A prosthetics clinic needs a muscle-controlled left forearm with hand for adults who have lost the hand below the elbow and have a sound right hand. Bought arms cost more than many of them can pay. The clinic makes the socket and the sensor's band for each wearer, bolts the arm to that socket, sets its control to the wearer's muscle and does the repairs. The socket must therefore come off without disturbing the rest, and settings must be reached from an ordinary computer.

Wearers hold light everyday things, brace themselves on open fingers and knock the hand against furniture. They also need to set the hand turned or bent at the wrist and have it stay there.

The maker is a small workshop with printers, a mill, a lathe, a laser cutter and a press. Suppliers nearby offer powder printing, moulding, casting, sheet metal, springs and circuit boards.

| Need | Target or limit |
|---|---|
| Volume | 50 a year |
| Load carried | 0.3 kg, pinched or hooked on the fingers |
| Push that bends an open finger back | 20 N at the tip, briefly, without damage |
| Opening or closing a digit, unloaded | 0.6 s at most |
| Wrist settings | 80° of turn and 25° of bend each way, firm under the 20 N |
| Length and mass | 500 mm, 750 g with battery |
| Battery | stocked 7.2 V hard-cased camera type, 52 x 38.5 x 22.5 mm, changed with one hand |
| Socket flange | four M4 screws on a 44 mm circle, 12 mm pilot |
| Clinic's plugs | micro USB B; 3.5 mm jack for a second sensor |
| Surroundings | dry, up to 40 °C |
| Cost | 900 euros of parts and work, without socket |

The designer's answer:

**1. Two loads size the arm.** The payload weighs 0.3 x 9.81 = 2.9 N and sizes the drives. The 20 N push sizes the structure. The middle fingertip reaches furthest, 66 mm past its knuckle and 192 mm past the wrist's tilt axis. The push gives 1.3 N m at the knuckle and 3.8 N m at the wrist. No small drive should hold that, so an open finger needs a solid stop.

**2. The drives sit in the palm.** Drives in the forearm with cords would make a lighter hand, but the cords must cross the wrist. A cord 10 mm off the tilt axis shifts 10 x 0.44 = 4.4 mm over 25° of bend, against a finger stroke of about 10 mm, so bending the wrist would move the fingers. Gears and rigid links in the palm avoid this.

**3. Three servos for five digits.** One muscle signal can't command five digits separately, and five drives cost more. The index has its own standard servo for pinching. One micro servo closes the other three fingers and another swings the thumb. Hobby servos bring motor, gearbox, position sensor and electronics in one cheap unit.

**4. The index is geared down.** The payload lying wholly on the pad, with a 62 mm lever, asks 2.9 x 0.062 = 0.18 N m, or about 0.19 with the finger's weight. The servo gives 0.5 N m at stall, and I rate it at a third, so direct drive gives only 0.17. Gears of 15 and 23 teeth, passing on nine tenths, give 0.5 / 3 x 23 / 15 x 0.9 = 0.23 N m rated and 0.69 at stall. A servo of 0.4 N m would stop at 0.18. The pad then presses 3.7 N and, at an assumed rubber friction of 0.7, two faces hold 2 x 0.7 x 3.7 = 5.2 N. At stall a tooth takes 0.5 / 0.0075 = 67 N, which bends its 6.4 mm width at about 67 / (6.4 x 0.3) = 35 MPa, against some 48 for PA12. The 90° stroke takes 90 / 196 = 0.46 s. The sector turns on a 3 mm shaft in two 683 bearings. A spring keeps the middle joint straight for a pinch and lets it curl when an object stops the first section.

**5. One bar closes three staggered fingers.** A load hooked near the middle joints has a 29 mm lever and asks 0.087 N m. The micro servo alone is rated at 0.067. Gears of 12 and 26 teeth raise that to 0.13, and 80° takes 0.29 s.
- The toothed crank runs on its own axle, so the servo's shaft bears only the tooth force, 0.2 / 0.006 = 33 N, or 37 N with its radial part.
- A rod pushes a bar with a peg in each finger root. Crank and pegs all have 8 mm radius and stay parallel, so the ratio is constant and there is no dead centre.
- Each peg rides at the end of a 30° slot. A knock folds the finger against its spring and leaves the gears alone.

**6. Open fingers stand on the frame.** The first section's two heels land on the palm frame about 12.7 mm behind the knuckle: 1310 / 12.7 = 103 N on 13.5 mm², or 8 MPa. The index has gears where the heels would be. Its rear lug lands instead on a shoulder of the frame, 12 mm above the knuckle, with 117 N.

**7. The thumb swings by servo and yields by spring.** The servo's case turns with the thumb and its horn is fixed in the palm. The pinch line passes 2 mm from the swing axis, so a stall pinch of 11.1 N asks 0.022 N m against 0.07 rated. The tip is sprung toward the index and gives way up to 25° before it meets a solid stop.

**8. The wrist is set by the sound hand.** A motor that holds 3.8 N m would weigh some 150 g and add about 60 mm, which breaks both the mass and the length limits. Locks hold instead.
- Tilt: a push button carries two crowns of 12 teeth at 9.8 mm mean radius, about 33 N a tooth. It stops at 0 and 30° each way.
- Turn: a sprung pin enters holes every 30° at 17.5 mm radius. A push on the little finger, 30 mm off the axis, puts 20 x 30 / 17.5 = 34 N on it.
- Both locks taper by 5°, so their springs wedge out the play, and friction keeps the load from pushing them open.

**9. The forearm is a shell that ends in a bulkhead.** It splits 134 mm behind the wrist so that cradle and power board slide in from the rear. The 6 mm bulkhead has the 12 mm pilot and four M4 inserts. The fingertip push gives 20 x 0.416 = 8.3 N m there, or 134 N on each insert. A rear end closes the arm until a socket replaces it.

**10. An optical sensor reads the muscle.** Electrodes need steady skin contact and give only microvolts to millivolts, beside servo leads. An infrared sensor reads the skin's movement and costs little. Its pod goes on the band, and foam keeps the skin 1.3 mm from the sensor.

**11. Power and cables.** A converter makes 5 V at 3 A, while all three servos stalled take 1.06 + 0.55 + 0.55 = 2.16 A. The wrist's axis is filled by its M5 bolt, so one 3 mm cable passes outside in a loose arc and unplugs at the hand. Each servo has a keyed plug and a fuse that holds its stall current at 40 °C; the index's is a 1.35 A type, which still holds about 1.1 A there.

**12. Print nearly everything.** There are 40 plastic shapes. Moulds at 2,000 euros each would add 1,600 euros to every arm in the first year.

**Making**
- Shells, fingers, links and covers: filament-printed ABS, laid so that layers run along the snap arms. The forearm's wall is 2.5 mm.
- Palm frame, neck, knuckles, gears, locks and drive bar: powder-printed PA12, which is strong across its layers too. It costs more, so only these 11 shapes get it. Pivots are reamed.
- Pads: pressed NBR. All four fingers share one outer section, so one mould serves them.
- Foam: laser-cut. Springs: wound stainless wire.
- Bought: servos, battery, controller module, connectors, bearings, pins and screws.

**Assembly and service**
1. Build each finger aside and hang the three on the drive bar.
2. Screw neck, index servo and finger servo into the palm frame. Add crank and axle, then the three fingers, and pin rod to bar.
3. Add thumb, pinion, index, bearing cap and side cover.
4. Close the palm, with the hand board screwed into the back cover.
5. Close the wrist halves round neck, button and bolt, then fit the slider and the index plate.
6. Fit cradle and slider in the forearm, then its rear half, sensor and rear end.
7. Push the hand in, drive three radial M3 screws, plug in the cable and tie it to the palm. Put in the battery and snap on its cover. The screws, the plug and the tie release the hand again for service.

**Check**

| Target | Verdict |
|---|---|
| 50 a year | Not shown: the hours of printing and assembly for an arm a week must be added up. The only moulds are for the rubber pads |
| 0.3 kg hooked | Near the middle joints: not shown, since 0.087 N m, or about 0.12 with springs and finger weight, leaves under a tenth of the rated 0.13 on estimates; the stronger drive named next must cover it. Toward the tips: missed as a lasting load, since the links turn the outer section 0.83 times as fast as the first, and 2.9 N square to the tip, 68 mm from the knuckle and 38 mm from the middle joint, asks 2.9 x (0.068 + 0.83 x 0.038) = 0.29 N m, or about 0.32 with springs and finger weight. Before release the finger drive must be rated for 0.35 N m, fit the palm and keep the 0.6 s; its rod, gears and fuse and the arm's 3 A supply must suit the higher stall |
| 0.3 kg pinched | Hanging in the grip: to be tested, since friction is assumed. Lying wholly on the index: met by estimate, about 0.19 N m of 0.23 |
| 20 N on an open finger | To be tested: the palm frame's root sees about 30 MPa (estimate) |
| Knocks on furniture | Three fingers fold in their slots. A blow on the index's back or the thumb's side reaches the gears of its drive, and those tooth loads must be worked out before release |
| 0.6 s | Met: 0.46 s at worst |
| Wrist | Range met: 90° and 30° each way. Firmness to be tested with the 20 N |
| 500 mm, 750 g | Length met: about 450 mm. Mass open: 650 g is an estimate without the stronger finger drive, so the arm must be weighed with it |
| Battery | Fits, with 0.5 mm to spare in width and 0.4 mm in height; needs no tool; one-handed change to be tested |
| Socket, USB, jack | Met: 12 mm pilot and four M4 on a 44 mm circle, whose screws alone hold the socket; micro USB B; 3.5 mm jack |
| 40 °C | Fuses chosen for it; long use to be tested |
| 900 euros | Not costed: parts and work must be priced before release; served by hobby servos, ABS shells, shared finger pieces and no plastic moulds |

The model doesn't yet have the stronger finger drive that the table asks for before release. Its drive rod must also become thicker: one finger blocked alone at stall bends it to near ABS's strength, and the controller eases a blocked servo off to its rated current only after that peak.

Trade-offs I accept:
- A closed fingertip gives way at about 8 N by turning the servo back.
- The outside cable has only about 2 mm to spare at the wrist's extremes.
- The index spring bears its full 102° curl only occasionally.
- Nothing is sealed, and the arm is switched off while it is programmed.

design.py (build123d, millimetres) builds the pieces and their assembly, and ends with product, the parts list, where each made piece names the folder of its shop programs. Part 1 of 4:

FILE: design.py
"""Printed myoelectric left arm: forearm with battery, hand-set wrist, and a hand with three servos."""
import math
from bisect import bisect
from functools import cache
from itertools import accumulate

from build123d import *


CUT, KEEP = Mode.SUBTRACT, Mode.INTERSECT
HERE = Location()


def polar(radius, angle, centre=(0, 0)):
    return (centre[0] + radius * math.cos(math.radians(angle)), centre[1] + radius * math.sin(math.radians(angle)))


def aim(point, way):
    """The place of a screw, pin or spring whose own z points that way."""
    return Plane(origin=point, z_dir=way).location


def across(point, y, way=1):
    """The same along Y, at a point (x, z) of the side view."""
    return aim((point[0], y, point[1]), (0, way, 0))


# ---- Frames: X runs from elbow to fingertips, with zero where the wrist turns on the forearm
AXIS_HEIGHT, ROLL = 38.3, 25
ARM = Pos(0, 0, AXIS_HEIGHT)
HAND = ARM * Rot(-ROLL, 0, 0)  # Y from thumb to little finger, Z out of the back of the hand

# ---- Fits of printed pieces
PLAY = 0.3  # between faces that pass each other
RUN = 0.2  # on the diameter of a pivot
PRESS = 0.05  # on the diameter of a dowel or bearing; spring pins are drawn as fitted, in holes of their own size
LEAD_IN = 0.3
STOP_GAP = 0.05  # at a stop that is drawn closed
PILOT = 0.8  # of a tapping screw's diameter
SEAM_GROOVE = 0.7  # depth of the seams that show

# ---- Forearm. Rows: x, half width, bottom, top, fullness
FOREARM_ROWS = [(x, -w, w, z0, z1, n) for x, w, z0, z1, n in [
    (-230, 28, -20, 31, 2.2), (-214, 32, -20.5, 35, 2.2), (-195, 35, -20, 38, 2.2), (-168, 35, -16.5, 40, 2.2),
    (-140, 31, -13, 39, 2.3), (-117, 26.5, -12, 36, 2.3), (-96, 23.5, -13, 33.5, 2.3), (-70, 22, -16, 29.5, 2.2),
    (-48, 22, -20, 26.5, 2.1), (-27, 23, -22.5, 25, 2), (-3, 24, -24, 24, 2)]]
FOREARM_WALL, FOREARM_FRONT, FOREARM_SPLIT = 2.5, FOREARM_ROWS[-1][0], -134
REAR_FACE = Pos(-205, 0, 6) * Rot(0, -32, 0)
DOME_ROWS = [(0, 1, 1), (-7, 0.82, 0.89), (-14, 0.62, 0.74), (-21, 0.4, 0.55), (-26, 0.23, 0.36), (-29, 0.1, 0.18), (-30, 0.03, 0.05)]  # depth, shares of the rim
LID = Rot(12, 0, 0)  # the long cover leans toward the thumb side
LID_SEAM = [(-221, 42), (-216.5, 34), (-207, 21.5), (-201, 14), (-194, 9), (-186, 7), (-172, 7.5), (-155, 11.5), (-133, 18.5), (-104, 27)]
LID_NOSE = [(-104, -17), (-88, -10), (-75, -1), (-69, 7), (-74, 13.5), (-88, 16.5), (-104, 18.5)]
FAR_SIDE, FAR_SEAM = LID * Rot(45, 0, 0), [(-178, -23), (-155, -10), (-135, -1), (-104, 7.4)]  # on the finger side the seam runs higher
SNAP_X, SNAP_Y, SNAP_Z, SNAP_WIDTH, SNAP_ARM, BARB = -176, (-25.5, 29), 2.5, 10, 1.6, 0.6
FLANGE_OPENING = (-21.6, 21.6, -4.5, 45, 4)
SPLIT_SPIGOT, SPLIT_LIP, SPLIT_GRIP = 3, 1.2, 5  # the front half's D-shaped spigot centres and clocks the rear half
SPLIT_FACE = FOREARM_SPLIT - SPLIT_SPIGOT
SPLIT_HOLES = [(-7, -7.2), (7, -7.2), (-24.5, 8), (24.5, 15)]
SPLIT_SCREWS = [aim((SPLIT_FACE - SPLIT_GRIP, y, z), (-1, 0, 0)) for y, z in SPLIT_HOLES]
# The wearer's socket takes the place of the rear end: a pilot bore and four M4 inserts in the bulkhead
BULKHEAD_T, SOCKET_PILOT, SOCKET_PCD, DRIVER_WAY = 6, 12, 44, 6.2
SOCKET_INSERTS = [REAR_FACE * aim((0, *polar(SOCKET_PCD / 2, a)), (-1, 0, 0)) for a in range(45, 360, 90)]
DOME_SCREWS = [REAR_FACE * aim((2.5, y, z), (1, 0, 0)) for y, z in [(-20, -7.5), (20, -7.5), (0, 22)]]
SLIDER_OUTLINE = [(-89, 2.1), [(-83.5, 8.2), (-71, 15.4)], (-55, 19.2), (-53.6, 19, 0.8), (-53.6, 16.4, 2), (-64, -3, 1.5), (-89, -0.8, 1)]
SLIDER_WALL = [(-45, 20.5), (-60, -4.8)]  # the bevelled front of the recess
SLIDER_RECESS = [(-91.5, 1.8), [(-84.5, 10), (-71, 17.5)], (-55, 21), *SLIDER_WALL, (-88.5, -2.2)]
SLIDER_FLOOR, SLIDER_CENTRE, SWITCH_TRAVEL = 22.3, (2.5, 6.5), 4
HOOD_ROWS = [(-52, -15, -3, -12, -2, 2), (-39, -20, -1, -19.5, -4, 2), (-25, -23, 1, -25, -5, 2.2), (-8, -23, 2, -27.5, -5, 2.2)]
HOOD_MOUTH = [(-14, -4), (-26, -16.5, 2), (-18.5, -23), (-18.5, -30), (0, -30), (0, -4)]
CABLE_D, GROMMET_GRIP, CABLE_EXIT = 3, 4, aim((-25, -15.5, -16), (0.84, -0.14, -0.52))

# ---- Battery, power board and sensor
BATTERY_LENGTH, BATTERY_WIDTH, BATTERY_HEIGHT = 52, 38.5, 22.5
# The latched battery rests on the lip, short of the front stop, and still bends the contact leaves
BATTERY_STOP, OVERTRAVEL, CONTACT_PRESS, HEADROOM = -96, 1, 0.8, 0.4
BATTERY_FRONT = BATTERY_STOP - OVERTRAVEL
BATTERY_KEY, BATTERY_BAND = (-14, 0, -11, -8), (-124, -114)
LIP, LIP_RAMP, LATCH_T, RELEASE_TAB = 2.4, 9, 1.6, 14
EJECT_AT = aim((BATTERY_FRONT, 0, 18.5), (1, 0, 0))
CRADLE_FLOOR = -4
CRADLE_SCREWS = [Pos(x, 0, CRADLE_FLOOR + 1.2) for x in (-127, -108)]
BOARD_T, BOARD_HOLE = 1.6, 2.2
POWER_BOARD, POWER_LENGTH, POWER_HALF = Pos(-95.5, 0, 1), 38, 15
POWER_OUTLINE = [(0, -POWER_HALF), (POWER_LENGTH, -POWER_HALF), (POWER_LENGTH, POWER_HALF), (0, POWER_HALF)]
POWER_HOLES = [(4, -11.8), (34.5, 11.8)]
POWER_SCREWS = [POWER_BOARD * Pos(x, y, BOARD_T) for x, y in POWER_HOLES]
POWER_SWITCH_AT, CONTACTS_AT, CONTACT_PITCH, CONTACTS_HALF = (22, -8), (3, 0), 4, 2.5
CONTACTS = POWER_BOARD * Pos(*CONTACTS_AT, BOARD_T)
POWER_SWITCH = POWER_BOARD * Pos(*POWER_SWITCH_AT, BOARD_T)
LEVER, LEVER_Z, STEM = 3, 3.5, (-5.2, 3.5)
SLIDER_SCREW = POWER_SWITCH * aim((-LEVER / 2 - 4.5, -6.6, LEVER_Z), (-1, 0, 0))  # its tip clamps the switch's lever
# The sensor is a cushioned pod on a lead, worn on a band round the muscle; until a socket is fitted it is parked under the rear end.
# z = 0 is the face of its board, and the cushion keeps the skin 1.3 mm from the 1.7 mm high reflective sensor
SENSOR_HALF, SENSOR_WINDOW, SENSOR_DEPTH, HOLDER_WALL, HOLDER_T = (10, 7), (-6.5, 0.5, -3, 3, 1), 6.2, 1.4, 2.5
SENSOR = REAR_FACE * Pos(-SENSOR_DEPTH, 0, 6) * Rot(0, -90, 0) * Rot(0, 0, 180)
FOAM_OUTLINE, FOAM_T = (*(way * (half + HOLDER_WALL) for half in SENSOR_HALF for way in (-1, 1)), 2), 3
SENSOR_OUTLINE = [(a * SENSOR_HALF[0], b * SENSOR_HALF[1]) for a, b in [(-1, -1), (1, -1), (1, 1), (-1, 1)]]
BAND_WIDTH, BAND_SLOTS = 13, (-11, 11)
SENSOR_SCREWS = [SENSOR * Pos(0, y, HOLDER_T - SENSOR_DEPTH) for y in BAND_SLOTS]
# Its jacketed lead is squeezed under a clamp on the pod's tail, and tied down behind a grommet in the forearm's belly.
# The grommet's pocket is open to the rear and to the outside: the lead is coiled under the rear end, or runs out along the socket
LEAD_D, LEAD_SQUEEZE, LEAD_Z, LEAD_LENGTH = 2, 0.2, -3.1, 350
POD_TAIL, POD_HALF, PLUG_ROOM, CLAMP_TOP, CLAMP_GRIP = 22, 7, (0, 16, -3, 3), 1.7, 1.2
CLAMP_SCREWS = [aim((POD_TAIL - 3.2, y, LEAD_Z - CLAMP_GRIP), (0, 0, -1)) for y in (-4, 4)]
LEAD_EXIT = Plane(origin=(-180, 0, -12.2), x_dir=(0, 1, 0), z_dir=(-1, 0, -0.22)).location
LEAD_BRIDGE = LEAD_EXIT * Plane(origin=(2, 4.6, -17), x_dir=(0, 1, 0), z_dir=(-1, 0, 0)).location

# ---- Wrist
WRIST_R, WRIST_LENGTH, WRIST_GAP, TILT_X, STEP = 24, 32, 0.2, 19, 30
TURN_STEPS, TURN_OVERTRAVEL = 3, 3  # lock steps each way, and degrees from the last one to the stop, so that the pin always reaches its hole
TURN_RANGE, TILT_RANGE = tuple(way * (TURN_STEPS * STEP + TURN_OVERTRAVEL) for way in (-1, 1)), 30
PLATE_T, SPIGOT_R, KEY_HALF = 6, 7, 15
SKIRT_R, SKIRT_END, SKIRT_HEADS = 20, -15.5, 23  # the index plate's skirt in the forearm's mouth
PLATE_SCREWS = [aim((-10.5, *polar(SKIRT_HEADS, a)), (0, *polar(1, a))) for a in (200, 280, 360)]
PLATE_INSERTS = [at * Pos(0, 0, SKIRT_R - RUN - SKIRT_HEADS) for at in PLATE_SCREWS]
NECK_HALF, NECK_R, NECK_DEPTH, NECK_FLANGE, PALM_ROOT = 7, 16, 6.5, 41, 43
NECK_BACK, NECK_RELIEF = 13, 58  # radius and half angle of the eye's back, where it passes the bolt's head
NECK_SCREWS = [aim((NECK_FLANGE, y, -1), (-1, 0, 0)) for y in (-12, 12)]
WRIST_SCREWS = [across((23, z), 7) for z in (-19.5, 19.5)]
# Two pegs locate the halves: the first in a hole, the second in a slot that lets it float each way along their line
WRIST_PEGS, WRIST_PEG_D, WRIST_PEG_DEPTH, WRIST_PEG_FLOAT = [(7, z) for z in (16, -16)], 3, 3, 0.4
TILT = across((TILT_X, 0), 0)
BOSS_TOP, BUTTON_D, COLLAR, BUTTON_TRAVEL, BUTTON_SEAT = 28, 8, (4, 12), 3.6, 24
# The tilt button has two crowns of tapered teeth, which its spring wedges into the thumb half and into the neck
CROWN_ROOT, CROWN_R, CROWN_TAPER = 8.6, 11, 5
NOSE_CROWN, NECK_CROWN = (-NECK_HALF - 3, 1.7), (COLLAR[0], 2.5)  # y at which the teeth begin, and their width there
BOSS_ROWS = [(18, 14, 13, -2.5), (22.5, 13.5, 9.2, -2.6), (25.3, 9.2, 6.8, -1.9), (BOSS_TOP, 5.6, 5.2, 0)]  # y, half length, half height, lean
GUARD_ROWS, GUARD_SLOPE = [(19, (17, -3.5), 15.5, 8), (23.5, (16, -3), 13, 5.6), (26.5, (13.5, -1), 7.2, 4.4), (29, (12.4, 0.4), 2.2, 2)], -32  # y, centre, half sizes
LOCK = Rot(120, 0, 0)  # its z points out through the rotation slider
LOCK_R, LOCK_D, LOCK_TRAVEL, LOCK_FRONT, LOCK_SEAT = 17.5, 4, 3.2, 9, 21
BOLT_X, WASHER_X, WASHER_T = 1.5, -PLATE_T - 0.1, 1.5

# ---- Palm. Sections: x, then points (y, z) from the thumb side over the back and round the palm
PALM_SECTIONS = [
    (31, [(-26, -12), (-29, 2), (-26, 18), (-15, 26), (3, 26.5), (20, 19), (29, 3), (24, -15), (6, -25), (-14, -23)]),
    (46, [(-31, -13), (-35, 3), (-32, 21), (-19, 30), (3, 30), (22, 21), (33, 3), (27, -14), (8, -24), (-16, -25)]),
    (63, [(-35, -12), (-38, 5), (-35, 25), (-21, 35), (2, 35), (24, 24), (37, 5), (29, -11), (9, -21), (-19, -25)]),
    (82, [(-36, -13), (-39, 7), (-36, 29), (-22, 40), (1, 40), (24, 28), (38, 7), (30, -9), (11, -19), (-20, -23)]),
    (100, [(-37, -14), (-39, 9), (-36, 32), (-22, 44), (0, 43), (24, 31), (38, 11), (30, -8), (12, -18), (-22, -22)]),
    (119, [(-38, -12), (-39, 10), (-36, 34), (-22, 46.5), (0, 44), (24, 33), (38, 14), (31, 0), (12, -14), (-22, -19)]),
    (140, [(-38, -8), (-39, 11), (-36, 32), (-22, 44), (0, 43), (24, 33), (38, 16), (31, 4), (12, -8), (-22, -14)])]
PALM_WALL = 2.2
BACK_EDGE = [(32, 17), [(39, 6.5), (48, -3)], (58, -10.5), [(62, -11.5), (67, -9.5)], (70.5, -2.5), (76, 16.5), (81.5, 29), (99, 32.5),
             [(110, 25.5)], (120.5, 19.5), [(124, 19.7)], (126.3, 22), (126.3, 24.5), (121.7, 32.5), (115, 41), (114, 55), (34, 55)]
ULNAR_EDGE = [(31, 14), (41, 2), (58, 2), [(72, 5), (86, 12)], (100, 15), (145, 15), (145, 55), (31, 55)]
KNUCKLE_EDGE = [(122, -18.5), [(126, -12), (125.5, 2), (121, 15), (112, 25)], (106, 40)]
HEEL_EDGE = [(31, -14.5), (42.8, -14.5), (44.5, -11), (48, -10.2), (53.5, -12.5), (66, -18.3), (77, -20)]
ULNAR_FLAT, ULNAR_FLAT_Y = ((72, 1.6), 1.5, (111, 9.3), 4.3), 36.8  # the long flat under the little finger
HEEL_FRONT, HEEL_SIDE, SIDE_Y = 90, 15, -36.5
SCOOP_AT, SCOOP_R = (101.5, -6.5), 9  # the round scoop in the side cover, ahead of the thumb
HEEL_SCREWS = [aim((49, 8, -21.5), (0, 0, -1)), aim((83, -14, -21.2), (0, 0, -1))]
PANEL = Pos(0, -34.5, 0) * Rot(-9, 0, 0)
PANEL_OUTLINE = [(47.8, 16), (51.5, 23.5), (59, 27), (68, 28.5), (72.5, 24), (73, 14), (67, 2), (61, -2.5), (54, -1), (49.3, 7.5)]
PANEL_CENTRE, PANEL_SCREW_AT, PANEL_STEP = (61, 14), (70.4, 16), 0.5
JACK_PAD, USB_MOUTH = (5.6, (56, 16.7)), [(53.5, 4.5), (58, 8), (64.5, 9), (65, 4), (61, -0.8), (56.5, 0.6)]
PANEL_SCREW = PANEL * across(PANEL_SCREW_AT, 0, -1)
ULNAR_SCREWS = [across((60, 7), 33.8), across((88, 17), 32.9)]
BACK_GRIP = 1.7
NECK_BOSS_R, NECK_BOSS_END = 3.2, 56
THUMB_RIB, THUMB_RIB_TOP, ULNAR_RIB = (-19.5, -16), -2.5, (19, 22.5)  # they tie the neck's bosses into the frame, either side of the finger servo
TIE_BRIDGE = Pos(PALM_ROOT, -20.5, -17) * Rot(-42, 0, 0)

# ---- Hand board: x along it, underside at z = 0
HAND_BOARD = Rot(0, -12, 0) * Pos(0, 0, 7)
HAND_OUTLINE = [(48.5, -28.6), (86, -28.6), (89, -34), (103, -34), (104, -24), (114, -24), (114, 10), (107, 16.5), (48.5, 16.5)]
HAND_HOLES = [(79, -25), (72, 13), (107.5, -20.7), (102, 13.2)]
HAND_SCREWS = [HAND_BOARD * aim((x, y, 0), (0, 0, -1)) for x, y in HAND_HOLES]
MODULE_AT, MODULE_ROWS, MODULE_PINS, PIN_PITCH, USB_Z = (58.2, -6.7), 15.24, 17, 2.54, -13.9
SENSOR_JACK_AT, SENSOR_JACK_Z = (MODULE_AT[0], -29.3), -2.5
SUPPLY_JACK_AT, SUPPLY_JACK_Z = (94.5, -35.5), -4.2
PLUG = HAND_BOARD * Pos(*SUPPLY_JACK_AT, SUPPLY_JACK_Z) * Rot(0, -8, 0)
PLUG_OUT, PLUG_REACH = -13, -21
BAR_FRONT, BAR_WIDTH, BAR_SEAT, KEY_TRAVEL = 117, 4, 8.5, 0.25
BARS = {"Calibrate button": (36, -14), "Thumb button": (26, -4), "Lock button": (17, 6)}  # length, y
BAR_RIMS = [(16, 1.5, 1), (15.1, -11, 4.5), (11.9, -20.5, 7)]  # the skin round each slot: height, roll, pitch
HEADER_X, HEADERS = 82, {"Index": ("J3", 0, "white"), "Finger": ("J4", -9, "red"), "Thumb": ("J5", -18, "blue")}  # reference, y, colour
KEYS_AT = [(BAR_FRONT - length / 2, y) for length, y in BARS.values()]

# ---- Fingers: side outlines have their origin in the middle joint
FINGER_PITCH, FINGER_HALF, TONGUE_HALF, LINK_HALF, SPRING_HALF = 19, 8, 5, 1.5, 2.3
INDEX_Y, INDEX_KNUCKLE, INDEX_LENGTH, INDEX_BEND = -27, (132, 21), 36, 62
FINGER_LENGTH, INDEX_RANGE, CURL_RANGE = 32, (-60, 30), 102
KNUCKLES = [(x, INDEX_Y + FINGER_PITCH * k, z) for k, (x, z) in enumerate([(145, 29.5), (139, 24.5), (126, 14)], 1)]
FINGERS = [Pos(k) * Pos(FINGER_LENGTH, 0, 0) for k in KNUCKLES]
INDEX_ROOT = Pos(INDEX_KNUCKLE[0], INDEX_Y, INDEX_KNUCKLE[1]) * Rot(0, INDEX_BEND, 0)
INDEX = INDEX_ROOT * Pos(INDEX_LENGTH, 0, 0)
TIP_DROOP = 28
TIP_ROWS = [(x, -w, w, z0, z1, n) for x, w, z0, z1, n in [
    (2, 4.8, -1.6, 7.25, 3.6), (13, 4.9, -1.8, 8.2, 3), (18, 5.6, -1.1, 8.3, 2.5), (25, 6.8, -3.6, 7.2, 2.2),
    (32, 6.4, -4.5, 4.5, 2.1), (42, 3.8, -2.8, 1.8, 2)]]
PAD_SEAM, PAD_RIB = [(8, -5), (14, 3.2), [(18, 3.2), (25, 1.4), (32, -0.3)], (39.5, -0.8), (43.5, -5)], (17, 29, -1, 1, 0.9)  # between the hard back and the rubber pad
PAD_BEAD = (1.4, (16.5, -0.5))  # across the pad's waist
SEAM_REAR, SEAM_FRONT = (-28, 2.2), (-7.5, -0.3)
SHELL_EDGE = [SEAM_REAR, SEAM_FRONT, (-2.6, 4, 3), (2.2, 4, 2.5), (4.6, -0.6, 2.5), (-3.6, -9, 2), (-13, -9, 20), (-24, -6.2, 8)]
COVER_NOSE = [(-16.6, 13.6, 4), (-4.2, 5.4, 2), (-5.4, 2.2), SEAM_FRONT]
JOINT_PIN, PIN_HEAD, LINK_PIN, EYE = 3, 5, 2, 2.5
TIP_PIN, BLOCK_PIN, SECTOR_PIN = polar(6.5, 140), polar(5, -95), polar(9.5, 122)
JOINT_FLOOR, JOINT_SEAT = 1.3 - FINGER_HALF, FINGER_HALF - 0.5  # of the middle joint's blind bore and of its pin's head
LUG_FACE, COVER_GRIP = 5.5, 0.9
COVER_HOLES = [(-18.3, 7.5), (-31, 13.2)]
FINGER_COVER_SCREWS = [across(COVER_HOLES[0], LUG_FACE + COVER_GRIP)]
INDEX_COVER_SCREWS = [across(hole, LUG_FACE + COVER_GRIP) for hole in COVER_HOLES]
INDEX_REAR_LUG = [(-33.3, 15.7, 1.5), (-28.5, 14.8), (-17.6, 9.9), (-17.6, 0.5), (-33.3, 0.5)]
INDEX_SPRING_SCREW = across((-11, -4.6), -6.5, -1)
INDEX_GROOVE = [(-29, -2.2), (-23.6, -4.4), (-14.5, -6.7)]  # along the palm edge of the first section
POST_REAR, POST_FRONT, POST_TOP, BLOCK_TOP = -16, -7, 2, 12
BLOCK_SCREW, BLOCK_WASHER = Pos(-10.5, -1.4, BLOCK_TOP), 0.5
# Opening stops: the first section's heels rest on the frame, the outer section's on ledges in the fork
HEEL_X, HEEL_Z, LEDGE_X, LEDGE_Z = -14, -6, -4.3, SEAM_FRONT[1]
PIN_STRAP = [(-6, -3), (-6, HEEL_Z + PLAY), (BLOCK_PIN[0], -8.3, 5), (6, -5), (6, -3)]  # carries the heel's pull past the way for the block's pin
# Pushed back past its open end, the index lands with its rear lug on a shoulder of the frame, which spares link, gears and servo
INDEX_OVERTRAVEL, SHOULDER_NOSE = 5, (9.5, 14.2)
INDEX_STOPPED = INDEX_ROOT * Rot(0, INDEX_RANGE[0] - INDEX_OVERTRAVEL, 0) * Pos(INDEX_LENGTH, 0, 0)
SHOULDER_X, SHOULDER_FOOT, SHOULDER_COLLAR, SHOULDER_TIE = 129.8, 19.2, 7.8, (114, 118.8)
# Torsion springs: wire, coil radius, whole turns, (direction, length) of the fixed and of the moving leg, preload in degrees
FINGER_SPRING = dict(wire=0.5, radius=2.1, turns=6, fixed=(212, 13), moving=(-TIP_DROOP, 10), preload=70)
INDEX_SPRING = {**FINGER_SPRING, "wire": 0.45, "radius": 2.15, "turns": 7, "preload": 75}
THUMB_SPRING = dict(wire=1.2, radius=5, turns=3, fixed=(115, 14), moving=(-36, 16), preload=50)
COIL_GAP = 0.05

# ---- Drives
MODULE, PINION_TEETH, SECTOR_TEETH, BACKLASH, MESH, SECTOR_HALF = 1, 15, 23, 0.2, 215, 3.2
PINION_AT = polar(MODULE * (PINION_TEETH + SECTOR_TEETH) / 2, MESH, INDEX_KNUCKLE)
PRESSURE_ANGLE, SERVO_SLOPE = 25, 32
INDEX_SERVO = Pos(PINION_AT[0], -18.5, PINION_AT[1]) * Rot(90, 0, SERVO_SLOPE)
PINION = INDEX_SERVO * Rot(0, 0, MESH - 180 - SERVO_SLOPE)
STANDARD_HOLES = [(-34, 5), (-34, -5), (14, -5), (14, 5)]  # standard servo lugs, 48 x 10
LUG_HOLE, EYELET_T = 4.4, 0.4
PINION_COUNTERBORE, CRANK_PINION_COUNTERBORE = 5.8, 4.8  # for the ISO 7045 heads, M2.5 and M2
INDEX_EYELETS = [INDEX_SERVO * Pos(x, y, -8) for x, y in STANDARD_HOLES[:3]]
INDEX_SERVO_SCREWS = [at * Pos(0, 0, EYELET_T) for at in INDEX_EYELETS]
STANDARD_LEAD, MICRO_LEAD = (12.5, 0, -32), (6, 0, -20.5)  # each lead leaves the shaft's end of its case, above the bottom
BEARING_FACE, BEARING_D, BEARING_T = LUG_FACE + PLAY, 7, 3
CAP_SEAT, CAP_T = 24.5, 3
CAP_SCREWS = [Pos(x, y, CAP_SEAT + CAP_T) for x, y in [(106.8, -31.5), (111, -26.6)]]
CAP_LEG = (-8.6, -2.8)  # along the servo's bed
SIDE_SCREWS = [INDEX_SERVO * aim((x, -13.5, 14.5), (0, -1, 0)) for x in (-11.5, -6)]
# A pinion on the micro servo turns a toothed crank, which runs on its own axle and stays parallel to the fingers' pegs. 173 degrees of the servo
# give 80 at the knuckles, at one ratio all the way: there is no dead centre, and a pull of about 8 N on a closed fingertip turns the servo back
CRANK_PINION_TEETH, CRANK_TEETH, CRANK_MESH, FINGER_RANGE, HORN_ARM = 12, 26, 208, 80, 8
CRANK_PINION_AT = (63, -8)
CRANK_AT = polar(MODULE * (CRANK_PINION_TEETH + CRANK_TEETH) / 2, CRANK_MESH - 180, CRANK_PINION_AT)
PEG_R, PEG_ANGLE, KNOCK, SLOT_WALL = 8, 160, 30, 2.4
FINGER_SERVO = Pos(CRANK_PINION_AT[0], 7.5, CRANK_PINION_AT[1]) * Rot(-90, 0, 180)
CRANK_PINION = FINGER_SERVO * Rot(0, 0, -CRANK_MESH)
MICRO_HOLES = (-19.5, 8.5)  # micro servo lugs, 28 apart
FINGER_SERVO_SCREWS = [FINGER_SERVO * aim((x, 0, -8), (0, 0, -1)) for x in MICRO_HOLES]
CRANK_PIN, ROD_PIN = polar(PEG_R, PEG_ANGLE, CRANK_AT), (98.5, 18.8)
DRIVE_PINS = [polar(PEG_R, PEG_ANGLE, (x, z)) for x, y, z in KNUCKLES]
DRIVE_T, DRIVE_PEG, PEG_LENGTH, PEG_EYE = FINGER_PITCH - 2 * (FINGER_HALF + PLAY), 4.5, 2.6, 4.8
DRIVE_LANES = [y - FINGER_HALF - PLAY - DRIVE_T for x, y, z in KNUCKLES]
BAR_FACE = DRIVE_LANES[2] + DRIVE_T
# The rod pushes near the middle of the bar, over the crank's inner post; it keeps the bar square when one finger is blocked
ROD_Y, ROD_T, ROD_WIDTH, ROD_EYE, FORK_HALF = 7.5, 6, 5, 3.4, 7
ROD_LANE = (ROD_Y - ROD_T / 2, ROD_Y + ROD_T / 2)
# The rod's toe bears under the bar, so that their joint can't fold up toward the hand board; x runs along the rod from its pin in the bar
ROD = Pos(*ROD_PIN) * Rot(0, 0, math.degrees(math.atan2(ROD_PIN[1] - CRANK_PIN[1], ROD_PIN[0] - CRANK_PIN[0])))
TOE_ROOT, TOE_TIP, TOE_REAR, TOE_SOLE = (0, 1.5), (11, -3), -18, -4.8
GEAR_LANE, INNER_POST, OUTER_POST = (12.3, 18.5), (6.5, ROD_LANE[1]), (22.5, 26.5)
CRANK_HUB = (ROD_LANE[1] + RUN, OUTER_POST[0] - RUN)
CRANK_AXLE = Plane(origin=(CRANK_AT[0], INNER_POST[0], CRANK_AT[1]), x_dir=(0, 0, 1), z_dir=(0, -1, 0)).location

# ---- Thumb
THUMB_Y, THUMB_Z, THUMB_HINGE, THUMB_BOSS, THUMB_HALF, THUMB_TONGUE = -29, 9, (92.5, -29), 9.6, 9, 4.5
THUMB_RANGE, THUMB_YIELD, THUMB_AXLE = 82, 25, 7
THUMB_ROWS = [(x, THUMB_Y - w, THUMB_Y + w, z0, z1, 2.8) for x, w, z0, z1 in [
    (92, 8, -48, -23), (102, 8.2, -51, -24), (111, 8.3, -52.5, -27.5), (120, 8.3, -52.5, -30.5), (131, 8.1, -52, -32),
    (139, 7.5, -53, -36), (143.5, 5.5, -54.5, -43), (145.9, 3.5, -55, -49.5), (146.9, 2, -54.5, -52.5)]]
THUMB_SEAM = [(90, -43), [(103, -43), (114, -46), (130, -46.5), (138, -48.2)], (142, -50), (144.4, -50, 1), (144.4, -48), (149, -44)]
THUMB_PAD_REAR, THUMB_PAD_T, THUMB_GROOVE = 104.5, 2, 1.2  # the rubber sleeve over the tip's core, and the groove beside it
THUMB_HEEL = [(95.5, -40.5), (93.2, -49)]
THUMB_STOP = 20  # direction of the faces that the spring holds together
THUMB_SHELL_SCREWS = [aim((x, THUMB_Y, z), (0, 0, -1)) for x, z in [(108, -47), (128, -48.8)]]
THUMB_SERVO = Pos(77.5, THUMB_Y, THUMB_Z) * Rot(0, -90, 0)
THUMB_HORN = THUMB_SERVO * Rot(0, 0, 90)
THUMB_SERVO_SLOT = 12 + PLAY  # between the base's cheeks, for the micro servo's 12 mm case
THUMB_SERVO_SCREW = THUMB_SERVO * Pos(MICRO_HOLES[0], 0, -6)
RECESS_REAR, RECESS_FRONT, RECESS_FLOOR = 75, 103.3, -19.5
THUMB_PIN = Plane(origin=(RECESS_FRONT + 3.4, THUMB_Y, THUMB_Z), x_dir=(0, -1, 0), z_dir=(1, 0, 0)).location

# ---- Coil springs of the wrist locks and the battery
TILT_SPRING = dict(wire=0.7, outer=9.8, active_coils=5, free_length=18, fitted_length=BUTTON_SEAT - COLLAR[1])
TURN_SPRING = dict(wire=0.4, outer=3.8, active_coils=11, free_length=16, fitted_length=LOCK_SEAT - LOCK_FRONT)
EJECT_SPRING = dict(wire=0.5, outer=5.5, active_coils=6, free_length=15, fitted_length=9)


# ---------------------------------------------------------------- sketches and features

def figure(points):
    """A closed outline of corners (x, y) or (x, y, radius); a list between two corners is a curve through its points."""
    with BuildSketch() as sketch:
        with BuildLine():
            last, through = points[0][:2], []
            for point in [*points[1:], points[0]]:
                if isinstance(point, list):
                    through = point
                    continue
                Spline(last, *through, point[:2]) if through else Line(last, point[:2])
                last, through = point[:2], []
        make_face()
        for x, y, radius in (p for p in points if isinstance(p, tuple) and len(p) == 3):
            fillet(sketch.vertices().sort_by_distance((x, y, 0))[0], radius)
    return sketch.sketch


def box(x0, x1, y0, y1, radius=0):
    corner = (radius,) if radius else ()
    return figure([(x0, y0, *corner), (x1, y0, *corner), (x1, y1, *corner), (x0, y1, *corner)])


def disc(radius, centre=(0, 0)):
    with BuildSketch() as sketch:
        with Locations(centre):
            Circle(radius)
    return sketch.sketch


def strip(width, *points):
    """A round-ended bar along the points."""
    with BuildSketch() as sketch:
        for a, b in zip(points, points[1:]):
            with Locations(((a[0] + b[0]) / 2, (a[1] + b[1]) / 2)):
                SlotCenterToCenter(math.dist(a, b), width, rotation=math.degrees(math.atan2(b[1] - a[1], b[0] - a[0])))
    return sketch.sketch


def lever(start, wide, end, narrow):
    """A bar that tapers between two radii."""
    way = math.degrees(math.atan2(end[1] - start[1], end[0] - start[0]))
    off = math.degrees(math.acos((wide - narrow) / math.dist(start, end)))
    with BuildSketch() as sketch:
        with BuildLine():
            heel, toe = CenterArc(start, wide, way + off, 360 - 2 * off), CenterArc(end, narrow, way - off, 2 * off)
            Line(heel @ 1, toe @ 0)
            Line(toe @ 1, heel @ 0)
        make_face()
    return sketch.sketch


def bow(width, radius, start, end, centre):
    """A round-ended bar along an arc."""
    with BuildSketch() as sketch:
        with BuildLine(mode=Mode.PRIVATE):
            arc = CenterArc(centre, radius, start, end - start)
        SlotArc(arc, width)
    return sketch.sketch


def prism(sketch, plane, length, mode, edge):
    """Extrudes a sketch from a plane, with the rims of both ends rounded by edge."""
    solid = extrude(plane * sketch, amount=length, dir=plane.z_dir, mode=Mode.PRIVATE)
    if edge:
        rims = [e for face in solid.faces().filter_by(plane) for e in face.edges()]
        solid = solid.solid().fillet(edge, rims)
    return add(solid, mode=mode)


def side(sketch, y0, y1, mode=Mode.ADD, at=HERE, edge=0):
    """A side view (x, z), extruded from y0 to y1."""
    return prism(sketch, Plane(at * Plane.XZ.offset(-max(y0, y1)).location), abs(y1 - y0), mode, edge)


def plan(sketch, z0, z1, mode=Mode.ADD, at=HERE, edge=0):
    """A top view (x, y), extruded from z0 to z1."""
    return prism(sketch, Plane(at * Plane.XY.offset(z0).location), z1 - z0, mode, edge)


def cross(sketch, x0, x1, mode=Mode.ADD, at=HERE, edge=0):
    """An end view (y, z), extruded from x0 to x1."""
    return prism(sketch, Plane(at * Plane.YZ.offset(x0).location), x1 - x0, mode, edge)


def turned(profile, mode=Mode.ADD, at=HERE):
    """A profile (radius, z), revolved about z, at one place or at a list of them."""
    solid = revolve(Plane.XZ * figure(profile), Axis.Z, mode=Mode.PRIVATE)
    add([place * solid for place in (at if isinstance(at, list) else [at])], mode=mode)


def bore(at, d, z0, z1, drilled=False):
    """A hole along z, with a lead-in at z0; a drilled one ends in the drill's point."""
    r, way = d / 2, math.copysign(1, z1 - z0)
    turned([(0, z0), (r + LEAD_IN, z0), (r, z0 + way * LEAD_IN), (r, z1), (0, z1 + way * 0.3 * d * drilled)], CUT, at)


def pivot(point, d, y0, y1, drilled=False):
    bore(across(point, 0), d, y0, y1, drilled)


def seats(places, d, grip, sunk=4, counterbore=None):
    """Clearance holes and counterbores for pan-head screws; the counterbore is a tapping screw's unless its diameter is given."""
    hole, head = d / 2 + 0.15, counterbore / 2 if counterbore else 0.95 * d + 0.2
    turned([(0, -grip), (hole, -grip), (hole, 0), (head, 0), (head, sunk), (0, sunk)], CUT, places)


def countersinks(places, d, grip):
    """Clearance holes for ISO 10642 screws."""
    hole, head = d / 2 + 0.2, 1.12 * d
    turned([(0, -grip), (hole, -grip), (hole, hole - head), (head + 0.1, 0.1), (head + 0.1, 3), (0, 3)], CUT, places)


def pin_seat(at):
    """The seat of a pin's head, and a notch along x through which a blade gets under it."""
    plan(disc(PIN_HEAD / 2 + RUN), 0, 3, CUT, at)
    plan(box(0, 6, -1.1, 1.1), -0.6, 3, CUT, at)


def pilots(places, d, grip, length):
    """Pilot holes for tapping screws that first pass through grip."""
    bore(places, round(PILOT * d, 1), -grip, -length - 0.8)


# ---------------------------------------------------------------- lofted skins

def ring(x, y0, y1, z0, z1, n):
    """The outline across X at x; n is 2 for an ellipse and more for a fuller section."""
    bend = lambda v: math.copysign(abs(v) ** (2 / n), v)
    turns = [k * math.pi / 400 for k in range(801)]
    fine = [Vector(x, (y0 + y1) / 2 + (y1 - y0) / 2 * bend(math.cos(t - 0.9)), (z0 + z1) / 2 + (z1 - z0) / 2 * bend(math.sin(t - 0.9))) for t in turns]
    run = [0, *accumulate((b - a).length for a, b in zip(fine, fine[1:]))]
    spots = [(bisect(run, s := run[-1] * k / 20) - 1, s) for k in range(20)]
    return closed([fine[i] + (fine[i + 1] - fine[i]) * ((s - run[i]) / (run[i + 1] - run[i])) for i, s in spots])


def closed(points):
    return Wire([Edge.make_spline(points, periodic=True, parameters=list(range(len(points) + 1)))])


def even(rows, count=20):
    """Rows at even steps, on curves that pass through the given ones and never overshoot them."""
    steps = [math.hypot(b[0] - a[0], max(abs(v - u) for u, v in zip(a[1:5], b[1:5]))) for a, b in zip(rows, rows[1:])]
    rates = [[(v - u) / h for u, v in zip(a, b)] for a, b, h in zip(rows, rows[1:], steps)]
    slopes = [rates[0], *([2 * p * q / (p + q) if p * q > 0 else 0 for p, q in zip(a, b)] for a, b in zip(rates, rates[1:])), rates[-1]]
    out = []
    for i in range(count):
        s, k = i * sum(steps) / (count - 1), 0
        while k < len(steps) - 1 and s > steps[k]:
            s, k = s - steps[k], k + 1
        t, h = s / steps[k], steps[k]
        out.append([(1 + 2 * t) * (1 - t) ** 2 * a + t * (1 - t) ** 2 * h * p + t * t * (3 - 2 * t) * b + t * t * (t - 1) * h * q
                    for a, b, p, q in zip(rows[k], rows[k + 1], slopes[k], slopes[k + 1])])
    return out


def body(rows, inset=0.0, dome=0.0):
    """A smooth solid along X through rows (x, y0, y1, z0, z1, n), inset under the skin; dome rounds the far end over that depth."""
    rows = [(x, y0 + inset, y1 - inset, z0 + inset, z1 - inset, n) for x, y0, y1, z0, z1, n in rows]
    if dome:
        x, y0, y1, z0, z1, n = rows.pop()
        y, z = (y0 + y1) / 2, (z0 + z1) / 2
        rows += [(x - dome * (1 - math.sqrt(1 - f * f)), y + (y0 - y) * f, y + (y1 - y) * f, z + (z0 - z) * f, z + (z1 - z) * f, n) for f in (1, 0.8, 0.6, 0.4, 0.2)]
    return Solid.make_loft([ring(*row) for row in even(rows)])


@cache
def forearm_skin(inset=0.0):
    return body(FOREARM_ROWS, inset)


@cache
def dome_skin(inset=0.0):
    """The rear end: the forearm's oblique rim, drawn in to a crown."""
    face = Face.make_rect(200, 200, Plane(REAR_FACE * Plane.YZ.location))
    rim = (forearm_skin(inset) & face).faces()[0].outer_wire()
    points = [rim.position_at(k / 24) for k in range(24)]
    centre, way = sum(points, Vector()) / len(points), Plane(REAR_FACE).x_dir
    squash = 1 + inset / DOME_ROWS[-1][0]
    drawn_in = lambda p, wide, high: centre + Vector(p.X * high, p.Y * wide, p.Z * high)
    return Solid.make_loft([closed([drawn_in(p - centre, wide, high) + way * depth * squash for p in points]) for depth, wide, high in DOME_ROWS])


@cache
def palm_skin(inset=0.0):
    wires = []
    for x, *sizes in even([(x, *(v for point in outline for v in point)) for x, outline in PALM_SECTIONS], 14):
        outline = closed([Vector(x, y, z) for y, z in zip(sizes[::2], sizes[1::2])]).edge()
        points = [outline.position_at(k / 20) for k in range(20)]
        ways = [((points[(k + 1) % len(points)] - p).normalized() + (p - points[k - 1]).normalized()).normalized() for k, p in enumerate(points)]
        wires.append(closed([p + Vector(0, way.Z, -way.Y) * inset for p, way in zip(points, ways)]))
    return Solid.make_loft(wires)


@cache
def tip_skin():
    return body(TIP_ROWS, dome=2.5)


@cache
def thumb_skin():
    return body(THUMB_ROWS)


# ---------------------------------------------------------------- forearm

@cache
def lid_zone(gap=0.0):
    """All that lies above the long cover's seam."""
    rear, *seam, step = [(x + gap / 2 * (x < -190), z + gap) for x, z in LID_SEAM]
    first, *nose, last = [(x - gap * (x > -80), y + math.copysign(gap, 6 - y)) for x, y in LID_NOSE]
    start, *far, end = [(x, z + gap) for x, z in FAR_SEAM]
    with BuildPart() as beak:
        plan(figure([(first[0] - 12, first[1]), (first[0] - 1, first[1]), nose, (last[0] - 1, last[1]), (last[0] - 12, last[1])]), 17, 60, at=LID)
        side(figure([(-81 + gap, 15), (-120 + gap, 34), (-122, 15)]), -30, 30, CUT, LID)  # ramp that leads the nose home
    with BuildPart() as zone:
        side(figure([rear, seam, (step[0] - gap, step[1]), (step[0] - gap, 60), (rear[0], 60)]), -50, 50, at=LID)
        side(figure([start, far, end, (end[0] + 5, end[1]), (end[0] + 5, -60), (start[0], -60)]), 10, 70, CUT, FAR_SIDE)
        add(beak.part)
    return zone.part


def split_flange(x0, x1):
    cross(box(-40, 40, -30, 44) - box(*FLANGE_OPENING), x0, x1, CUT)


def grommet_seat(at, d, length):
    """The hole for the grommet of a cable of that diameter, with room for its barb and a flared way out."""
    turned([(0, -9), (d, -9), (d + 0.8, -7.5), (d + 0.8, -GROMMET_GRIP), (d, -GROMMET_GRIP), (d, 0), (d + 1.2, 0), (d + 2, length), (0, length)], CUT, at)


def tie_bridge(at):
    """Stands out toward -x, for a cable that runs along y."""
    plan(figure([(1, -4), (-3.4, -4, 1), (-3.4, 4, 1), (1, 4)]) - box(-1.6, 0, -1.6, 1.6), -1.5, 1.5, at=at)


def split_spigot(inset):
    """The forearm's outline at the split, that far under the skin."""
    rim = (forearm_skin() & Face.make_rect(200, 200, Plane.YZ.offset(FOREARM_SPLIT))).faces()[0].outer_wire()
    points = [rim.position_at(k / 24) for k in range(24)]
    centre = sum(points, Vector()) / len(points)
    points = [p + (centre - p).normalized() * inset for p in points]
    return Sketch() + Face(closed([Vector(p.Y, p.Z) for p in points]))


def slider_zone(outline):
    """All outside the recess floor within that outline; its walls stand square to the floor."""
    y, level = SLIDER_CENTRE
    with BuildPart() as zone:
        for share in (0.7, 1.4):
            with BuildSketch(Plane.XZ.offset(share * (SLIDER_FLOOR - 1) - y)):
                add(figure(spread(outline, level, share)))
        loft(ruled=True)
        cross(disc(SLIDER_FLOOR, SLIDER_CENTRE), -100, -40, CUT)
    return zone.part


def slider_bevel():
    top, bottom = (Vector(p) for p in SLIDER_WALL)
    with BuildPart() as bevel:
        for share in (0, 0.35, 0.65, 1):
            x, z, _ = top + (bottom - top) * share
            with BuildSketch(Plane(origin=(x, *SLIDER_CENTRE), x_dir=(1, 0, 0), z_dir=(0, SLIDER_CENTRE[1] - z, 1 - SLIDER_FLOOR))):
                add(figure([(-0.5, SLIDER_FLOOR + RUN), (3, SLIDER_FLOOR + 4), (-0.5, SLIDER_FLOOR + 4)]))
        loft()
    return bevel.part


def spread(points, level, share):
    return [spread(p, level, share) if isinstance(p, list) else (p[0], level + (p[1] - level) * share, *p[2:]) for p in points]


def make_forearm_front():
    with BuildPart() as hood:
        add(body(HOOD_ROWS))
        side(figure(HOOD_MOUTH), -30, 5, CUT)
    with BuildPart() as room:
        add(forearm_skin(FOREARM_WALL))
        split_flange(FOREARM_SPLIT - 1, FOREARM_SPLIT + 10)
        side(figure([(FOREARM_SPLIT, CRADLE_FLOOR), (-103, CRADLE_FLOOR), (-90, -17), (FOREARM_SPLIT, -17)]), -4, 4, CUT)  # cradle rail
        turned([(SKIRT_R + RUN / 2, 0), (SKIRT_R + RUN / 2, SKIRT_END - 1), (27, SKIRT_END - 12), (27, 0)], CUT, Rot(0, 90, 0))  # seat of the index plate
        for x0, x1, top in [(-94, -79, 153), (-79, -42, 130)]:  # backs the recess
            cross(wedge(32, top, 220, SLIDER_CENTRE) - (disc(SLIDER_FLOOR - 2, SLIDER_CENTRE) & box(-17, 10, -20, 30)), x0, x1, CUT)
        plan(disc(6.4), -7, 16, CUT, CABLE_EXIT)
    with BuildPart() as part:
        add(forearm_skin())
        add(hood.part)
        add(room.part, mode=CUT)
        cross(disc(60), -240, FOREARM_SPLIT, CUT)
        cross(split_spigot(SPLIT_LIP + RUN / 2) - box(*FLANGE_OPENING), SPLIT_FACE, FOREARM_SPLIT)
        cross(disc(SKIRT_R + RUN / 2), SKIRT_END - 1, 0, CUT)
        add(lid_zone(), mode=CUT)
        add(slider_zone(SLIDER_RECESS), mode=CUT)
        add(slider_bevel(), mode=CUT)
        side(box(STEM[0] - PLAY, STEM[1] + SWITCH_TRAVEL + PLAY, LEVER_Z - 3 - PLAY, LEVER_Z + 3 + PLAY, 2.1), -15, -6, CUT, POWER_SWITCH)
        grommet_seat(CABLE_EXIT, CABLE_D, 18)
        pilots(SPLIT_SCREWS, 2.9, SPLIT_GRIP, 16)
        pilots(CRADLE_SCREWS, 2, 1.2, 6.5)
        countersinks(PLATE_SCREWS, 3, 5)
    return part.part

def make_forearm_rear():
    with BuildPart() as room:
        add(forearm_skin(FOREARM_WALL))
        split_flange(SPLIT_FACE - SPLIT_GRIP, FOREARM_SPLIT + 1)
        cross(disc(60), -30, BULKHEAD_T, CUT, REAR_FACE)
        plan(strip(10, (0, 0), (0, 12)), -GROMMET_GRIP, 12, CUT, LEAD_EXIT)  # walls of the lead's pocket
        for y in SNAP_Y:  # catches for the cover, sloped on top to gather its hooks
            catch = [(0, 0), (0, 1.4), (2.4, 4.8), (2.4, 9.5), (20, 9.5), (20, 0)]
            cross(figure([(y + math.copysign(out, y), SNAP_Z + z) for out, z in catch]), SNAP_X - 7, SNAP_X + 7, CUT, LID)
    with BuildPart() as opening:
        add(lid_zone())
        cross(disc(SOCKET_PCD / 2 + 5), -30, BULKHEAD_T + 1, CUT, REAR_FACE)
    with BuildPart() as part:
        add(forearm_skin())
        add(room.part, mode=CUT)
        cross(disc(60), FOREARM_SPLIT - RUN, 0, CUT)
        cross(split_spigot(SPLIT_LIP), SPLIT_FACE, 0, CUT)
        cross(disc(80), -60, 0, CUT, REAR_FACE)
        add(opening.part, mode=CUT)
        seats(SPLIT_SCREWS, 2.9, SPLIT_GRIP, 14)
        for hole in SPLIT_HOLES:  # ways for the screwdriver
            cross(disc(DRIVER_WAY / 2, hole), -220, SNAP_X - 8, CUT)
        grommet_seat(LEAD_EXIT, LEAD_D, 18)
        side(figure([(-3, 0), (3, 0), (3.7, 18), (-3.7, 18)]), 0, 12, CUT, LEAD_EXIT)  # side outlet of the sensor's lead
        tie_bridge(LEAD_BRIDGE)
        bore(REAR_FACE * aim((0, 0, 0), (1, 0, 0)), SOCKET_PILOT, 0, BULKHEAD_T)
        bore(SOCKET_INSERTS, 5, 0, -BULKHEAD_T)
        seats(DOME_SCREWS, 2, 2.5)
        pilots(SENSOR_SCREWS, 2, HOLDER_T, 6.5)
    return part.part


def make_rear_end():
    level = REAR_FACE.inverse()  # its rim lies at x = 0
    screws = [level * at for at in DOME_SCREWS]
    with BuildPart() as room:
        add(level * dome_skin(FOREARM_WALL + 0.5))
        for at in screws:
            plan(disc(3.2), -30, 0, CUT, at)
    with BuildPart() as part:
        add(level * dome_skin())
        add(room.part, mode=CUT)
        pilots(screws, 2, 2.5, 8)
    return part.part


def make_long_cover():
    """Squeezed across its hooks, it lifts at the rear."""
    with BuildPart() as tabs:
        face, back = -0.1, -0.1 - SNAP_ARM
        hook = [(back, 38), (back, -3.6), (back + 0.8, -3.6), (BARB, -0.6), (BARB, 0), (face, 0), (face, 38)]
        for y in SNAP_Y:
            cross(figure([(y + out * math.copysign(1, y), SNAP_Z + z) for out, z in hook]), SNAP_X - SNAP_WIDTH / 2, SNAP_X + SNAP_WIDTH / 2, at=LID)
        add(forearm_skin(1), mode=KEEP)
    with BuildPart() as tongue:  # hooks under the shell at the nose
        side(box(-76, -66.5, 24, 32), 3, 9, at=LID)
        add(forearm_skin(FOREARM_WALL + 0.1), mode=KEEP)
        side(box(-76, -70.5, 24, 27.8), 3, 9, at=LID)
    with BuildPart() as zone:
        add(lid_zone(0.4))
        for x in (-186, -110):  # pads that rest on the rim
            with BuildPart():
                add(lid_zone())
                cross(disc(70), x, x + 4, KEEP)
    with BuildPart() as part:
        add(forearm_skin())
        add(forearm_skin(FOREARM_WALL), mode=CUT)
        add(zone.part, mode=KEEP)
        add([tabs.part, tongue.part])
    return part.part


def make_power_slider():
    half = (LEVER + PLAY) / 2
    with BuildPart() as part:
        add(slider_zone(SLIDER_OUTLINE))
        add(Pos(0, -0.3, 0) * forearm_skin(), mode=KEEP)
        cross(disc(SLIDER_FLOOR + RUN, SLIDER_CENTRE), -100, -40, CUT)
        side(box(*STEM, LEVER_Z - 3, LEVER_Z + 3, 1.8), -12.6, -4, at=POWER_SWITCH)
        side(box(-half, LEVER / 2, LEVER_Z - half, LEVER_Z + half), -8.5 - PLAY, -3, CUT, POWER_SWITCH)
        pilots([SLIDER_SCREW], 1.7, 0.8, 4.5)
    return part.part


def make_battery_cradle():
    """Pressing the tail's end frees the battery, and the eject spring throws it back over the lip."""
    rear, half, board = BATTERY_FRONT - BATTERY_LENGTH, BATTERY_WIDTH / 2 + 0.25, POWER_BOARD.position
    tail, roof, mouth, seat = rear - RELEASE_TAB, BATTERY_HEIGHT + HEADROOM, BATTERY_BAND[0], EJECT_SPRING["fitted_length"]
    with BuildPart() as part:
        side(figure([(tail, -LATCH_T), (tail, -0.6), (tail + 2, 0), (rear - LIP_RAMP, 0), (rear - 1, LIP), (rear, LIP), (rear, 0), (BATTERY_STOP, 0), (BATTERY_STOP, board.Z),
                     (board.X + 1, board.Z), (board.X + 1, -2), (board.X + POWER_LENGTH, -2), (board.X + POWER_LENGTH, CRADLE_FLOOR),
                     (mouth + 2.4, CRADLE_FLOOR), (mouth, -LATCH_T)]), -14.5, 14.5)
        plan(box(mouth - 9, mouth + 2, -5, 5, 2), CRADLE_FLOOR, 0, CUT)  # the latch bends on two long arms, either side of the rear screw's foot
        plan(box(mouth - 8, mouth + 4, -4, 4, 1), CRADLE_FLOOR, 0)
        cross(box(-half - 1.8, half + 1.8, -2.2, roof + 2.2, 6) - box(-half, half, 0, roof, 4), *BATTERY_BAND)
        for x, flare in [(mouth, 1.2), (mouth + 3, 0)]:
            with BuildSketch(Plane.YZ.offset(x)):
                add(box(-half - flare, half + flare, 0, roof + flare, 4 + flare))
        loft(ruled=True, mode=CUT)
        x0, x1, y0, y1 = BATTERY_KEY  # the rib lets the battery in one way only
        plan(box(BATTERY_STOP + x0 + 1, BATTERY_STOP + x1, y0 + PLAY, y1 - PLAY, 1), 0, 1.6)
        side(figure([(mouth + 4, roof), (BATTERY_STOP, roof), (BATTERY_STOP, 14), (BATTERY_FRONT + seat + 1.6, 14), (BATTERY_FRONT + seat + 1.6, roof + 2.2, 2),
                     (mouth + 4, roof + 2.2)]), -7, 7)
        bore(EJECT_AT, EJECT_SPRING["outer"] + 0.4, OVERTRAVEL, seat - 1.5)
        plan(disc(EJECT_SPRING["outer"] / 2), 0, seat, CUT, EJECT_AT)  # grips the end coil
        for at in POWER_SCREWS:
            plan(disc(2.6), -5, -BOARD_T, at=at)
        seats(CRADLE_SCREWS, 2, 1.2, 30)
        pilots(POWER_SCREWS, 2, BOARD_T, 6.5)
    return part.part


def lead_grip():
    """The bore between holder and clamp, narrower than the lead's jacket and flared at its mouth."""
    r = (LEAD_D - LEAD_SQUEEZE) / 2
    turned([(0, -8), (r, -8), (r, -0.9), (r + 0.6, 0), (0, 0)], CUT, aim((POD_TAIL, 0, LEAD_Z), (1, 0, 0)))


def make_sensor_holder():
    long, wide = SENSOR_HALF
    floor, ear = 1.2 - SENSOR_DEPTH, BAND_SLOTS[1] + 3.2
    with BuildPart() as part:
        plan(box(*FOAM_OUTLINE), -SENSOR_DEPTH, 0)
        plan(box(0, POD_TAIL, -POD_HALF, POD_HALF, 3), -SENSOR_DEPTH, LEAD_Z)
        plan(box(-BAND_WIDTH / 2 - 2.5, BAND_WIDTH / 2 + 2.5, -ear, ear, 2.5), -SENSOR_DEPTH, HOLDER_T - SENSOR_DEPTH)
        for y in BAND_SLOTS:
            plan(box(-BAND_WIDTH / 2, BAND_WIDTH / 2, y - 1.15, y + 1.15, 0.5), -SENSOR_DEPTH, 0, CUT)
        plan(box(-long - RUN / 2, long + RUN / 2, -wide - RUN / 2, wide + RUN / 2), -BOARD_T, 0, CUT)
        plan(box(-long + 0.8, long + RUN / 2, -wide + 0.8, wide - 0.8) + box(*PLUG_ROOM), floor, 0, CUT)
        lead_grip()
        seats(CLAMP_SCREWS, 1.7, CLAMP_GRIP)
    return part.part


def make_sensor_clamp():
    with BuildPart() as part:
        plan(box(0, POD_TAIL, -POD_HALF, POD_HALF, 3), LEAD_Z, CLAMP_TOP)
        fillet(part.faces().sort_by(Axis.Z)[-1].edges(), 1)
        cross(disc(20), 0, FOAM_OUTLINE[1] + RUN, CUT)
        plan(box(*PLUG_ROOM), LEAD_Z, PLAY - BOARD_T, CUT)
        lead_grip()
        pilots(CLAMP_SCREWS, 1.7, CLAMP_GRIP, 4.5)
    return part.part


def make_sensor_foam():
    with BuildPart() as part:
        plan(box(*FOAM_OUTLINE) - box(*SENSOR_WINDOW), 0, FOAM_T)
    return part.part


# ---------------------------------------------------------------- wrist

def wedge(radius, start, end, centre=(0, 0)):
    """A sector of a disc."""
    with BuildSketch() as sketch:
        with BuildLine():
            arc = CenterArc(centre, radius, start, end - start)
            Polyline(arc @ 1, centre, arc @ 0)
        make_face()
    return sketch.sketch


def lock_teeth(width, play=0.0):
    """The section of a crown: one tooth for each step; a socket has play at the tips and roots only."""
    root, tip = CROWN_ROOT + play, CROWN_R + play
    corners = [Vector(root, -width / 2), Vector(tip, -width / 2), Vector(tip, width / 2), Vector(root, width / 2)]
    return figure([tuple(corner.rotate(Axis.Z, k + STEP / 2))[:2] for k in range(0, 360, STEP) for corner in corners])


def tooth_width(crown, y):
    start, width = crown
    return width + 2 * (y - start) * math.tan(math.radians(CROWN_TAPER))


def tapered_teeth(crown, y0, y1, play=0.0, mode=Mode.ADD, at=HERE):
    add(loft([at * Pos(0, 0, y) * lock_teeth(tooth_width(crown, y), play) for y in (y0, y1)], ruled=True, mode=Mode.PRIVATE), mode=mode)


def lock_cone(depth):
    """The profile of the turn lock's pin, which its spring wedges into a hole of the same taper."""
    return [(0, -depth), (LOCK_D / 2 - depth * math.tan(math.radians(CROWN_TAPER)), -depth), (LOCK_D / 2, 0), (0, 0)]


def make_index_plate():
    with BuildPart() as part:
        turned([(SPIGOT_R + RUN / 2, -PLATE_T), (SKIRT_R - 5, -PLATE_T), (SKIRT_R - 5, SKIRT_END), (SKIRT_R - 0.8, SKIRT_END), (SKIRT_R, SKIRT_END + 0.8),
                (SKIRT_R, FOREARM_FRONT), (WRIST_R, FOREARM_FRONT), (WRIST_R, -0.8), (WRIST_R - 0.8, 0), (SPIGOT_R + 0.5, 0), (SPIGOT_R + RUN / 2, -0.4)], at=Rot(0, 90, 0))
        turned(lock_cone(3.4), CUT, [Rot(angle - ROLL, 0, 0) * LOCK * aim((0, 0, LOCK_R), (1, 0, 0)) for angle in range(0, 360, STEP)])
        cross(wedge(SPIGOT_R + 3.3, TURN_RANGE[0] - KEY_HALF - ROLL, TURN_RANGE[1] + KEY_HALF - ROLL), -2.8, 0, CUT)  # the stop key's way
        bore(PLATE_INSERTS, 4, RUN, -6)
    return part.part


def neck_eye(relief, play=0.0):
    return disc(NECK_R + play) - wedge(NECK_R + 2, 180 - relief, 180 + relief) + disc(NECK_BACK + play)


def neck_stem():
    """The stem, flared where it joins the eye."""
    half = [(0, NECK_DEPTH + 3), (NECK_R - 5, NECK_DEPTH + 3), (NECK_R + 0.5, NECK_DEPTH, 4), (PALM_ROOT - TILT_X, NECK_DEPTH)]
    return figure([(x, -z, *radius) for x, z, *radius in half] + half[::-1])


@cache
def wrist_block():
    swing = [Rot(0, 0, way * TILT_RANGE) * neck_stem() for way in (-1, 0, 1)]
    with BuildPart() as part:
        turned([(0, WASHER_X), (SPIGOT_R - 0.4, WASHER_X), (SPIGOT_R, 0.3 - PLATE_T), (SPIGOT_R, WRIST_GAP), (WRIST_R, WRIST_GAP, 1),
                (WRIST_R + 0.5, WRIST_LENGTH, 1.5), (0, WRIST_LENGTH)], at=Rot(0, 90, 0))
        cross(wedge(SPIGOT_R + 3, -KEY_HALF, KEY_HALF), -2.5, 1)
        for way in (-1, 1):  # the bosses round the tilt button
            for y, long, high, lean in BOSS_ROWS:
                with BuildSketch(Plane.XZ.offset(-way * y)):
                    with Locations((TILT_X + lean, 0)):
                        Ellipse(long, high)
            loft()
        side(neck_eye(NECK_RELIEF - TILT_RANGE - 1, RUN / 2) + swing, -NECK_HALF - STOP_GAP, NECK_HALF + RUN, CUT, Pos(TILT_X, 0, 0))
        for way in (-1, 1):  # the halves meet in a V-shaped seam
            cross(figure([(0, way * (WRIST_R - SEAM_GROOVE)), *((y, way * (WRIST_R - SEAM_GROOVE + 2)) for y in (-1.6, 1.6))]), 0, WRIST_LENGTH, CUT)
        bore(TILT, BUTTON_D + PLAY, -BOSS_TOP, BOSS_TOP)
        cross(disc(2.7), -PLATE_T - 1, TILT_X, CUT)
        cross(figure([polar(4.75, a) for a in range(0, 360, 60)]), BOLT_X, TILT_X, CUT)  # holds the M5 bolt's head
    return part.part
